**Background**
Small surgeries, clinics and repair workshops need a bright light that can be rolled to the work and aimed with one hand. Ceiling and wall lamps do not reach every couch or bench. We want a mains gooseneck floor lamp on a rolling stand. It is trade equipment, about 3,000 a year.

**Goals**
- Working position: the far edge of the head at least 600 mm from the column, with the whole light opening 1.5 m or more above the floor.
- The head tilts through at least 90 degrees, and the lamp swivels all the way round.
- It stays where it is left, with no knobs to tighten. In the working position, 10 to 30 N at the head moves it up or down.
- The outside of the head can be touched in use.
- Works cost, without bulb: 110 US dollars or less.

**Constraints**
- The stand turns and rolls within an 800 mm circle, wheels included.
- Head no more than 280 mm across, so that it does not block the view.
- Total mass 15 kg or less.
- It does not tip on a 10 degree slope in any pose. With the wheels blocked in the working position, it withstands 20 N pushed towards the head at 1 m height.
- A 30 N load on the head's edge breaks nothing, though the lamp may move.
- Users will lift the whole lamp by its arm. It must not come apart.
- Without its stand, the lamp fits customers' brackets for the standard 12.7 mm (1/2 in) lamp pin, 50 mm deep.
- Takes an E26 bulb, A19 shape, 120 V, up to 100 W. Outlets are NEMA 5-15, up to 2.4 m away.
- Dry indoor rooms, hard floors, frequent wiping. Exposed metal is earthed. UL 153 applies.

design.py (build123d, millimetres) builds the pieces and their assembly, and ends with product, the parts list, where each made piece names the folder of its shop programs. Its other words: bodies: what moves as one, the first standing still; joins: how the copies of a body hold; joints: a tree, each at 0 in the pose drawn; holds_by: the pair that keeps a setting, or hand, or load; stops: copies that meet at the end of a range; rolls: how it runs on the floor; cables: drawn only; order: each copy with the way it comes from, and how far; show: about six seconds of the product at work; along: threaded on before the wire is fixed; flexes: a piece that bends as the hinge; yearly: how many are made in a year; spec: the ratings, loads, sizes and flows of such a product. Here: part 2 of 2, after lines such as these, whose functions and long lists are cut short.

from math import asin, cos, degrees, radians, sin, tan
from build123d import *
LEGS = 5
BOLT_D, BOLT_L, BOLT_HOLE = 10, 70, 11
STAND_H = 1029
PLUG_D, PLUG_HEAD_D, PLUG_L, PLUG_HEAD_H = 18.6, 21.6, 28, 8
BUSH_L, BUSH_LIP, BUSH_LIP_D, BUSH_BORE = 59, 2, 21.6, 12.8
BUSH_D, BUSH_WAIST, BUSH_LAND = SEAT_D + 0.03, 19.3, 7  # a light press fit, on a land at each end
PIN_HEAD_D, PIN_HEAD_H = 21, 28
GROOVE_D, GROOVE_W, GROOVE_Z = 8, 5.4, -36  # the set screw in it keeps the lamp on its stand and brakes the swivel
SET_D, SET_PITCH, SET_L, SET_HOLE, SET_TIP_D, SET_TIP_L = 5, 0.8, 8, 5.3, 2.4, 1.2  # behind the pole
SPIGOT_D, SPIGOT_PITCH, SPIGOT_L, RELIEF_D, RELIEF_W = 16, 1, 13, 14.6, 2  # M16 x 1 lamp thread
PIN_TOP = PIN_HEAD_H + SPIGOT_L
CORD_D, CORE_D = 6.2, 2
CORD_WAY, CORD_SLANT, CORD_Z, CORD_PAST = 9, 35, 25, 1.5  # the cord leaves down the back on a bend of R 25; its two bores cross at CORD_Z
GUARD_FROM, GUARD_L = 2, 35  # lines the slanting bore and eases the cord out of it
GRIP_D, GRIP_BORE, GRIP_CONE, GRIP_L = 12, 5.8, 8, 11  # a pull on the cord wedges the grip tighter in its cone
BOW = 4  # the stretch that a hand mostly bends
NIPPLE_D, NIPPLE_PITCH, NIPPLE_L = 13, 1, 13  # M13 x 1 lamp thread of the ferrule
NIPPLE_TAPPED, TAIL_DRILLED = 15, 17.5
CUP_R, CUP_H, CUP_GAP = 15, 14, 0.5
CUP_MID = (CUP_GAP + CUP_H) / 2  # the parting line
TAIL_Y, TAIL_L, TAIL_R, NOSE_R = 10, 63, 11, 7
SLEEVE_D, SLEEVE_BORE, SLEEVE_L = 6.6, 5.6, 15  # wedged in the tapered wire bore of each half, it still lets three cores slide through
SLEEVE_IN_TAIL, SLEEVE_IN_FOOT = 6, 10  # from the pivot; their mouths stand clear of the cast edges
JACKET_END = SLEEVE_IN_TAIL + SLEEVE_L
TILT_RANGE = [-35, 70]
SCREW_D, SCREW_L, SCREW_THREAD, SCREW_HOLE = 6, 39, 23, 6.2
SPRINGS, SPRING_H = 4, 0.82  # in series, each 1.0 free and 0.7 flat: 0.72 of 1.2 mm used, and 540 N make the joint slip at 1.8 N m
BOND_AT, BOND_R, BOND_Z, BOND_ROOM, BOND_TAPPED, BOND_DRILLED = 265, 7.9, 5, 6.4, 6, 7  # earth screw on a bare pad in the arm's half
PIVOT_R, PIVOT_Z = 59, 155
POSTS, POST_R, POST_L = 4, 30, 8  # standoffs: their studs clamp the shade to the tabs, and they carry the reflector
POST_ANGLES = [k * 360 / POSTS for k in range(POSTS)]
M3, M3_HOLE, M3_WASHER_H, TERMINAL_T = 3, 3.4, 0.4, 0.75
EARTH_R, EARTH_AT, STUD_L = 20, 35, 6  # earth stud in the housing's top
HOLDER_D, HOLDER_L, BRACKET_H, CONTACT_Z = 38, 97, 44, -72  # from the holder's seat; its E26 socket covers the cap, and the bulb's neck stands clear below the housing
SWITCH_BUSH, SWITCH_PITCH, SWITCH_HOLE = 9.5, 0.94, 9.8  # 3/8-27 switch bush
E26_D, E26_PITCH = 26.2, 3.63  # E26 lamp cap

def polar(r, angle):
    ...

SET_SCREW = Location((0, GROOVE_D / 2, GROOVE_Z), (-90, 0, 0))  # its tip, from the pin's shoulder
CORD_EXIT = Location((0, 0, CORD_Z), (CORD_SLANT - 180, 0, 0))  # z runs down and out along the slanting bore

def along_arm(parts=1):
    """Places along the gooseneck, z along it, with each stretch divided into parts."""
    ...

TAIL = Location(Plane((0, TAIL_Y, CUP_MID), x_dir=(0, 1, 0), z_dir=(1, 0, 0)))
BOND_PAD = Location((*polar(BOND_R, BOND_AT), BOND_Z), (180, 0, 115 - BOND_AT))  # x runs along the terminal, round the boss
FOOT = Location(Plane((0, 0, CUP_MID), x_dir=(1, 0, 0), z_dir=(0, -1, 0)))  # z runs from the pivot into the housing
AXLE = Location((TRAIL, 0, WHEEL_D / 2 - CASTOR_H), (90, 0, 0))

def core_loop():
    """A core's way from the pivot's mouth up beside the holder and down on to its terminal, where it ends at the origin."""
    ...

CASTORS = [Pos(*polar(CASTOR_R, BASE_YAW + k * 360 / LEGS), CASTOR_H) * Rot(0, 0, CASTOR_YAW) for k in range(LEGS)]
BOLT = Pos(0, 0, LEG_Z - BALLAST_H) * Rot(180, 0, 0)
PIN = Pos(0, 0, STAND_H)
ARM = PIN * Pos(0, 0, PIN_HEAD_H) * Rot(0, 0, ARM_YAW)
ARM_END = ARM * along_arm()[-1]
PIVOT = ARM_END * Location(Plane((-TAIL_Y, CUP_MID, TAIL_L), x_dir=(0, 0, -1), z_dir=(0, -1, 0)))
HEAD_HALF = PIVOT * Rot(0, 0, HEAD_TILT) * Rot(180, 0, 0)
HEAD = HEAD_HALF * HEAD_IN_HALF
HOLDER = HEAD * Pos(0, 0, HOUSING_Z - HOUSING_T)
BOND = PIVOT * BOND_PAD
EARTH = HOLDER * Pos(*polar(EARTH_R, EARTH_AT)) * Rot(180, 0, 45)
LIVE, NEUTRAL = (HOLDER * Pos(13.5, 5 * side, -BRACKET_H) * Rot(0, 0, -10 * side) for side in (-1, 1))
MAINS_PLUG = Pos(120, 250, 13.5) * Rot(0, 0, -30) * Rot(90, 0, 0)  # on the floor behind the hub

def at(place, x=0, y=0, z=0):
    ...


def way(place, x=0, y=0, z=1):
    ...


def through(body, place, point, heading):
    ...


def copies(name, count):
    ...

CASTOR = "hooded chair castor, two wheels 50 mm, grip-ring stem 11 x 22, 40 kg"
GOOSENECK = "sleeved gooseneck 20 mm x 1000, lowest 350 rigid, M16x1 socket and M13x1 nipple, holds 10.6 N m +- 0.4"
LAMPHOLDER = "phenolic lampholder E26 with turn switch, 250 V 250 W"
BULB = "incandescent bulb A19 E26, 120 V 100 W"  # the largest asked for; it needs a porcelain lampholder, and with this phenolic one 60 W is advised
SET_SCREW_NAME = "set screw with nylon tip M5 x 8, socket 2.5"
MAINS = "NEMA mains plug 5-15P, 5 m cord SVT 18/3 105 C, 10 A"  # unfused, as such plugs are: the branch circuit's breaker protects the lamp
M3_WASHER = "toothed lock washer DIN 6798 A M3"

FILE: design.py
def thread(male, d, pitch, start, end):
    return {"male": male, "d": d, "pitch": pitch, "from": list(start), "to": list(end)}


def made(folder, material, finish, **more):
    return {"folder": folder, "material": material, "finish": finish, **more}


def bought(name, material, finish, grams, *threads):
    return {"bought": name, "material": material, "finish": finish, "grams": grams, "threads": list(threads)}

def put(names, place, travel, x=0, y=0, z=1):
    return {"put": [names] if isinstance(names, str) else names, "from": way(place, x, y, z), "travel": travel}


def from_jacket(lay):
    """A core's way out of the pivot's tail into its room; lay is its angle in the bundle."""
    a, b = polar(0.6 * CORE_D, lay)
    return [*[through("arm end", PIVOT * TAIL, (a, b, depth), (0, 0, -1)) for depth in (JACKET_END, SLEEVE_IN_TAIL)],
            through("arm end", PIVOT, (1, 8.2 + a, CUP_MID - 2 + b), (-1, -0.2, -0.3))]


def into_housing(lay):
    """Across the pivot and through the foot of the head's half."""
    a, b = polar(0.6 * CORE_D, lay)
    return [through("head", HEAD_HALF, (a, -8, 3 + b), (0, 0, 1)),
            *[through("head", HEAD_HALF * FOOT, (a, b, depth), (0, 0, 1)) for depth in (SLEEVE_IN_FOOT, SLEEVE_IN_FOOT + SLEEVE_L)]]


def to_holder(terminal):
    """Through the heat sleeve."""
    loop = core_loop()
    return [through("head", terminal * Pos(0, 0, 3), loop @ (k / 12), loop % (k / 12)) for k in range(13)]


def barrel(body, terminal, heading):
    return through(body, terminal, (9, 0, M3_WASHER_H + 1.65), (heading, 0, 0))


def core(finish, *places):
    return {"d": CORE_D, "finish": finish, "through": list(places)}


WORLD = Location()
HANG_Y = 55  # the cord hangs behind the pole
BEND = ARM * along_arm(2)[2 * BOW + 1]
HOLDER_PIECES = ["Lampholder body-1", "Lampholder bracket-1", "Lampholder contacts-1", *copies("Lampholder terminal", 2)]
HEAD_PIECES = ["Pivot head half-1", "Pivot screw-1", *copies("Disc spring", SPRINGS), "Cap nut-1", "Socket housing-1", "Shade-1", "Reflector-1",
               *copies("Clinch nut", POSTS), *copies("Standoff", POSTS), *copies("Reflector washer", POSTS), *copies("Reflector screw", POSTS),
               "Earth stud-1", "Earth washer-1", "Earth terminal-1", "Earth nut-1", "Wire sleeve-1", *copies("Heat sleeve", 2),
               *HOLDER_PIECES, "Toothed washer-1", "Holder nut-1", "Bulb cap-1", "Bulb glass-1"]
FEET = range(1, LEGS + 1)
WHEELS = range(1, 2 * LEGS + 1)

product = {
    "name": "Gooseneck examination lamp on a five-castor stand",
    "yearly": 3000,
    "pieces": {
        "Star base": made("star_base", "PA6-GF30", "#2b2628 plastic"),
        "Ballast": made("ballast", "cast iron", "black paint"),
        "Hub adapter": made("hub_adapter", "free-cutting steel 11SMnPb30", "black paint"),
        "Pole": made("pole", "mild steel S235", "black paint"),
        "Pole plug": made("pole_plug", "mild steel S235", "black paint", threads=[thread(False, BOLT_D, 1.5, (0, 0, 0), (0, 0, PLUG_L))]),
        "Top bushing": made("top_bushing", "brass C360", "blackened brass", threads=[
            thread(False, SET_D, SET_PITCH, (0, BUSH_WAIST / 2, GROOVE_Z + BUSH_LIP), (0, BUSH_BORE / 2, GROOVE_Z + BUSH_LIP))]),
        "Mounting pin": made("mounting_pin", "free-cutting steel 11SMnPb30", "blackened steel", threads=[
            thread(True, SPIGOT_D, SPIGOT_PITCH, (0, 0, PIN_TOP), (0, 0, PIN_HEAD_H + RELIEF_W))]),
        "Pivot arm half": made("pivot_arm_half", "zinc", "black paint", threads=[
            thread(False, NIPPLE_D, NIPPLE_PITCH, at(TAIL, z=TAIL_L), at(TAIL, z=TAIL_L - NIPPLE_TAPPED)),
            thread(False, M3, 0.5, at(BOND_PAD), at(BOND_PAD, z=-BOND_TAPPED))]),
        "Pivot head half": made("pivot_head_half", "zinc", "black paint", set=True, threads=[thread(False, SCREW_D, 1, (0, 0, CUP_GAP), (0, 0, CUP_H))]),
        "Friction ring": made("friction_ring", "acetal (POM)", "black plastic"),
        "Pivot screw": made("pivot_screw", "free-cutting steel 11SMnPb30", "chrome", threads=[
            thread(True, SCREW_D, 1, (0, 0, -SCREW_L), (0, 0, SCREW_THREAD - SCREW_L))]),
        "Socket housing": made("socket_housing", "aluminium 3003-O", "#15151f paint", set=True),
        "Shade": made("shade", "aluminium 3003-H14", "#15151f paint", inside="white paint"),
        "Reflector": made("reflector", "aluminium 3003-H14", "white paint"),
        "Castor stem": bought(CASTOR, "zinc steel", "zinc steel", 28),
        "Castor hood": bought(CASTOR, "pa6", "#2b2628 plastic", 28),
        "Castor wheel": bought(CASTOR, "pa6", "#2b2628 plastic", 17),
        "Base bolt": {"bought": f"ISO4017 M{BOLT_D}x{BOLT_L}"},
        "Flat washer": {"bought": f"ISO7089 M{BOLT_D}"},
        "Lock washer": bought("spring lock washer M10, DIN 127 B, 10.2 x 18.1 x 2.2", "zinc steel", "zinc steel", 2.6),
        "Set screw": bought(SET_SCREW_NAME, "steel, 45H", "black steel", 0.7, thread(True, SET_D, SET_PITCH, (0, 0, SET_TIP_L), (0, 0, SET_L))),
        "Set screw tip": bought(SET_SCREW_NAME, "pa66", "white nylon", 0.01),
        "Earth spring": bought("compression spring 1 x 10.5 x 10.5, 4 active coils, 2.9 N/mm, nickel-plated", "spring steel", "nickel", 1.1),
        "Gooseneck tube": bought(GOOSENECK, "steel", "black paint", 245, thread(False, SPIGOT_D, SPIGOT_PITCH, (0, 0, 0), (0, 0, SPIGOT_L + 2))),
        "Gooseneck arm": bought(GOOSENECK, "spring steel", "black plastic", 800),
        "Gooseneck ferrule": bought(GOOSENECK, "steel", "black paint", 18, thread(True, NIPPLE_D, NIPPLE_PITCH, (0, 0, 0), (0, 0, -NIPPLE_L))),
        "Cord grip": bought("strain relief cord grip, slit clamping cone 12 x 11 for lamp tube, round cord 6.2, holds 156 N", "pa6", "black plastic", 0.7),
        "Cord guard": bought("rubber bend relief bush 9.3 x 6.2 x 35", "rubber", "black rubber", 1.4),
        "Pivot washer": bought("large or penny washer ISO7093 M6, 18 x 1.6, zinc steel", "zinc steel", "zinc steel", 2.8),
        "Disc spring": bought("disc spring DIN 2093 A, 12.5 x 6.2 x 0.7, 660 N", "spring steel 51CrV4", "blackened steel", 0.5),
        "Wire sleeve": bought(f"silicone insulating sleeve {SLEEVE_D} x {SLEEVE_BORE}", "silicone", "white rubber", 0.2),
        "Heat sleeve": bought("woven glass sleeving 2.6 x 0.3, 62 long, 200 C", "glass fabric", "white fabric", 0.3),
        "Cap nut": {"bought": f"DIN1587 M{SCREW_D}"},
        "Clinch nut": {"bought": f"CLINCH M{M3}"},
        "Standoff": bought("male-female hexagon standoff M3 x 8 + 6, 5.5 across flats, brass", "brass", "brass", 1.8,
                           thread(True, M3, 0.5, (0, 0, -0.75), (0, 0, -6)), thread(False, M3, 0.5, (0, 0, POST_L), (0, 0, POST_L - 6))),
        "Reflector washer": bought(M3_WASHER, "spring steel", "zinc steel", 0.05),  # locks the screw and earths the reflector
        "Reflector screw": {"bought": f"ISO7045 M{M3}x6"},
        "Earth stud": {"bought": f"STUD M{M3}x{STUD_L}"},
        "Earth washer": bought(M3_WASHER, "spring steel", "zinc steel", 0.05),
        "Earth terminal": bought("uninsulated crimp ring terminal M3, 22-16 AWG, 0.3-1.65 mm2", "copper, tinned", "tin", 0.4),
        "Earth nut": {"bought": f"ISO4032 M{M3}"},
        "Earth screw": {"bought": f"ISO7045 M{M3}x6"},
        "Lampholder body": bought(LAMPHOLDER, "bakelite", "black plastic", 50),
        "Lampholder bracket": bought(LAMPHOLDER, "zinc steel", "zinc steel", 16, thread(True, SWITCH_BUSH, SWITCH_PITCH, (0, 0, 0), (0, 0, 5))),
        "Lampholder terminal": bought(LAMPHOLDER, "brass", "brass", 0.5),
        "Lampholder contacts": bought(LAMPHOLDER, "brass", "brass", 8, thread(False, E26_D, E26_PITCH, (0, 0, 2 - HOLDER_L), (0, 0, 18 - HOLDER_L))),
        "Switch spindle": bought(LAMPHOLDER, "brass", "nickel", 11),
        "Toothed washer": bought("toothed lock washer 3/8 in", "spring steel", "blackened steel", 0.3),
        "Holder nut": bought("thin panel nut 3/8-27", "brass", "blackened steel", 1.5, thread(False, SWITCH_BUSH, SWITCH_PITCH, (0, 0, 0), (0, 0, 2.4))),
        "Bulb cap": bought(BULB, "aluminium", "nickel", 5, thread(True, E26_D, E26_PITCH, (0, 0, -5), (0, 0, -24))),
        "Bulb glass": bought(BULB, "glass", "opal white", 25),
        "Mains plug": bought(MAINS, "pvc", "black plastic", 20),
        "Mains plug blades": bought(MAINS, "brass", "brass", 7),
    },
    "bodies": {
        "stand": ["Star base-1", "Earth spring-1"],
        "arm foot": ["Mounting pin-1", "Cord grip-1", "Cord guard-1", "Gooseneck tube-1", "Gooseneck arm-1"],
        "arm end": ["Gooseneck ferrule-1", "Pivot arm half-1", "Wire sleeve-2", "Earth washer-2", "Earth terminal-2", "Earth screw-1", "Friction ring-1", "Pivot washer-1"],
        "head": HEAD_PIECES,
        "spindle": ["Switch spindle-1"],
        **{f"castor {k}": [f"Castor hood-{k}"] for k in FEET},
        **{f"wheel {k}": [f"Castor wheel-{k}"] for k in WHEELS},
    },
    "joins": [
        *[[f"Castor stem-{k}", "Star base-1", "press"] for k in FEET],  # the stem slips in, and a spring ring in its groove grips the socket
        ["Pole plug-1", "Pole-1", "weld"],  # TIG in the groove, dressed flush
        ["Hub adapter-1", "Star base-1", "press"],
        ["Top bushing-1", "Pole-1", "press"],
        ["Gooseneck arm-1", "Gooseneck tube-1", "crimp"],
        ["Gooseneck arm-1", "Gooseneck ferrule-1", "crimp"],
        # Both ends are screwed home with medium thread lock, on bare plated shoulders that carry the earth
        ["Gooseneck tube-1", "Mounting pin-1", "glue"],
        ["Gooseneck ferrule-1", "Pivot arm half-1", "glue"],
        ["Cord guard-1", "Mounting pin-1", "press"],
        ["Pivot head half-1", "Socket housing-1", "stake"],
        ["Wire sleeve-1", "Pivot head half-1", "press"],
        ["Wire sleeve-2", "Pivot arm half-1", "press"],
        *[[f"Heat sleeve-{k}", f"Lampholder terminal-{k}", "press"] for k in (1, 2)],
        *[[name, "Socket housing-1", "press"] for name in [*copies("Clinch nut", POSTS), "Earth stud-1"]],  # self-clinching; the stud is drawn without its head
    ],
    "joints": [
        # It turns all round, as pin-mounted lamps do: the cord hangs free, and if it comes taut it tows the stand on its castors
        {"name": "swivel", "type": "hinge", "on": "stand", "moves": "arm foot", "at": at(PIN), "axis": [0, 0, 1], "holds_by": ["Set screw tip-1", "Mounting pin-1"]},
        # The arm bends any way above its rigid tube, and friction between its windings holds it
        {"name": "bend", "type": "hinge", "on": "arm foot", "moves": "arm end", "at": at(BEND), "axis": way(PIVOT), "range": [-70, 70],
         "flexes": "Gooseneck arm-1", "holds_by": ["Gooseneck arm-1", "Gooseneck ferrule-1"]},
        {"name": "tilt", "type": "hinge", "on": "arm end", "moves": "head", "at": at(PIVOT), "axis": way(PIVOT), "range": TILT_RANGE,
         "holds_by": ["Friction ring-1", "Pivot head half-1"]},
        {"name": "switch", "type": "hinge", "on": "head", "moves": "spindle", "at": at(HOLDER), "axis": way(HOLDER, z=-1),
         "holds_by": ["Switch spindle-1", "Lampholder body-1"]},  # a ratchet in the holder clicks it on and off, one way round
        *[{"name": f"trail {k}", "type": "hinge", "on": "stand", "moves": f"castor {k}", "at": at(CASTORS[k - 1]), "axis": [0, 0, 1]} for k in FEET],
        *[{"name": f"roll {k}", "type": "hinge", "on": f"castor {(k + 1) // 2}", "moves": f"wheel {k}", "at": at(CASTORS[(k - 1) // 2] * AXLE),
           "axis": way(CASTORS[0] * AXLE)} for k in WHEELS],
    ],
    "stops": [{"joint": "tilt", "at": end, "between": ["Pivot arm half-1", "Pivot head half-1"]} for end in TILT_RANGE],

    "rolls": {"along": way(CASTORS[0], -1, 0, 0), "wheels": [[f"roll {k}", f"Castor wheel-{k}"] for k in WHEELS]},
    "cables": [
        # 3.74 m of the cord lie outside the lamp; most of what lies on the floor is left out
        {"d": CORD_D, "finish": "black rubber", "through": [
            through("stand", MAINS_PLUG, (0, 0, 46), (0, 0, 1)),
            through("stand", WORLD, (60, 135, CORD_D / 2), (-0.4, -1, 0)),
            through("stand", WORLD, (42, 78, 50), (0, -0.2, 1)),
            through("stand", WORLD, (0, HANG_Y, 190), (0, 0, 1)),
            through("stand", WORLD, (0, HANG_Y, STAND_H - 200), (0, 0, 1)),
            *[through("arm foot", PIN * CORD_EXIT, (0, 0, depth), (0, 0, -1)) for depth in (GUARD_FROM + GUARD_L, PIN_TOP - GRIP_CONE - CORD_Z)],
            through("arm foot", PIN, (0, 0, PIN_TOP - GRIP_CONE), (0, 0, 1)),
            *[through("arm foot" if k <= 2 * BOW else "arm end", ARM * place, (0, 0, 0), (0, 0, 1)) for k, place in enumerate(along_arm(2)) if k > 1],
            through("arm end", PIVOT * TAIL, (0, 0, JACKET_END), (0, 0, -1))]},
        # What crosses the pivot has 15 mm of slack for the tilt, and is drawn without it
        core("black rubber", *from_jacket(240), *into_housing(240), *to_holder(LIVE)),  # through the switch to the centre contact
        core("white rubber", *from_jacket(120), *into_housing(120), *to_holder(NEUTRAL)),  # to the screw shell
        # The cord's earth core ends on the arm; a 200 C FEP lead (UL 1332, 18 AWG, 19 strands, no thicker than a core), crimped in the same terminal, bonds the head to it
        core("green rubber", *from_jacket(0), through("arm end", PIVOT, (*polar(9, 150), CUP_MID), (-0.5, -0.9, 0)), barrel("arm end", BOND, -1)),
        core("green plastic", barrel("arm end", BOND, 1), *into_housing(0), *[through("head", HEAD, (30, 0, PIVOT_Z + up), (0, 0, 1)) for up in (8, 55)],
             barrel("head", EARTH, -1)),
    ],
    "order": [
        {"put": ["Star base-1"]},
        *[put([f"Castor stem-{k}", f"Castor hood-{k}", f"Castor wheel-{2 * k - 1}", f"Castor wheel-{2 * k}"], WORLD, 40, z=-1) for k in FEET],
        put("Hub adapter-1", WORLD, 70),
        {"group": "pole", "steps": [{"put": ["Pole-1"]}, put("Pole plug-1", WORLD, 40, z=-1), put("Top bushing-1", WORLD, 60)]},
        put("@pole", WORLD, 70),

        put("Ballast-1", WORLD, 30, z=-1),
        put("Flat washer-1", BOLT, 20), put("Lock washer-1", BOLT, 20), put("Base bolt-1", BOLT, 90),
        {"group": "housing", "steps": [{"put": ["Socket housing-1"]}, put("Earth stud-1", HEAD, 15),
                                       *[{"put": [name], "path": [way(HEAD, z=3), way(HEAD, *polar(-POST_R, angle), 0), way(HEAD, z=-20)]}
                                         for name, angle in zip(copies("Clinch nut", POSTS), POST_ANGLES)],
                                       put("Pivot head half-1", HEAD, 20, 1, 0, 0), put("Wire sleeve-1", HEAD, 20, -1, 0, 0)]},
        {"group": "holder", "steps": [{"put": [*HOLDER_PIECES, "Switch spindle-1"]}, put(copies("Heat sleeve", 2), HEAD, 45)]},
        {"group": "arm half", "steps": [{"put": ["Pivot arm half-1"]}, put("Wire sleeve-2", PIVOT * TAIL, TAIL_L)]},
        # The cord goes through the loose pin first, and the grip is closed on it; the steps leave cables out
        {"group": "pin", "steps": [{"put": ["Mounting pin-1"]}, put("Cord guard-1", PIN * CORD_EXIT, GUARD_L), put("Cord grip-1", WORLD, 15)]},
        {"group": "lamp", "steps": [
            {"put": ["Gooseneck tube-1", "Gooseneck arm-1", "Gooseneck ferrule-1"]},
            put("@arm half", ARM_END, 20),
            put("@pin", WORLD, 25, z=-1),  # once a draw wire has pulled the cord up the arm; the cord's free end turns with the pin
            put("Earth washer-2", BOND, 15), put("Earth terminal-2", BOND, 15), put("Earth screw-1", BOND, 20),
            put("Friction ring-1", PIVOT, 20, z=-1),
            put("@housing", PIVOT, 30, z=-1),
            put("Pivot washer-1", PIVOT, 20), *[put(name, PIVOT, 20) for name in copies("Disc spring", SPRINGS)],
            put("Pivot screw-1", PIVOT, 50), put("Cap nut-1", HEAD_HALF, 20),
            put("Earth washer-1", EARTH, 15), put("Earth terminal-1", EARTH, 15), put("Earth nut-1", EARTH, 15),
            put("@holder", HEAD, 130, z=-1),  # it is wired outside the housing, and the cores are drawn back as it goes in
            put("Toothed washer-1", HEAD, 30), put("Holder nut-1", HEAD, 30),
            put("Shade-1", HEAD, 30, z=-1), put(copies("Standoff", POSTS), HEAD, 20, z=-1),
            put("Reflector-1", HEAD, 140, z=-1), put(copies("Reflector washer", POSTS), HEAD, 20, z=-1), put(copies("Reflector screw", POSTS), HEAD, 20, z=-1)]},
        put("Earth spring-1", WORLD, 70),
        put("@lamp", WORLD, 70),
        put(["Set screw-1", "Set screw tip-1"], PIN * SET_SCREW, 15),
        put(["Bulb cap-1", "Bulb glass-1"], HEAD, 190, z=-1),
        put(["Mains plug-1", "Mains plug blades-1"], WORLD, 20, 0, 1, 0),  # moulded on its cord, so it comes with the lamp
    ],
    "show": [
        {"move": {"roll": 200}, "seconds": 1},
        {"move": {"switch": 90}, "seconds": 0.5},
        {"light": True, "seconds": 0.5},
        {"move": {"tilt": 45}, "seconds": 1},
        {"move": {"bend": 20, "tilt": 10}, "seconds": 1.2},
        {"move": {"swivel": 50}, "seconds": 1},
        {"move": {"swivel": 0, "bend": 0, "tilt": -20}, "seconds": 1.3},
    ],
    "spec": {"volts": 120, "watts": 100, "loads": [{"on": "Shade-1", "newtons": 30, "way": [0, 0, -1]}, {"joint": "tilt", "newtons": 30}]},
}
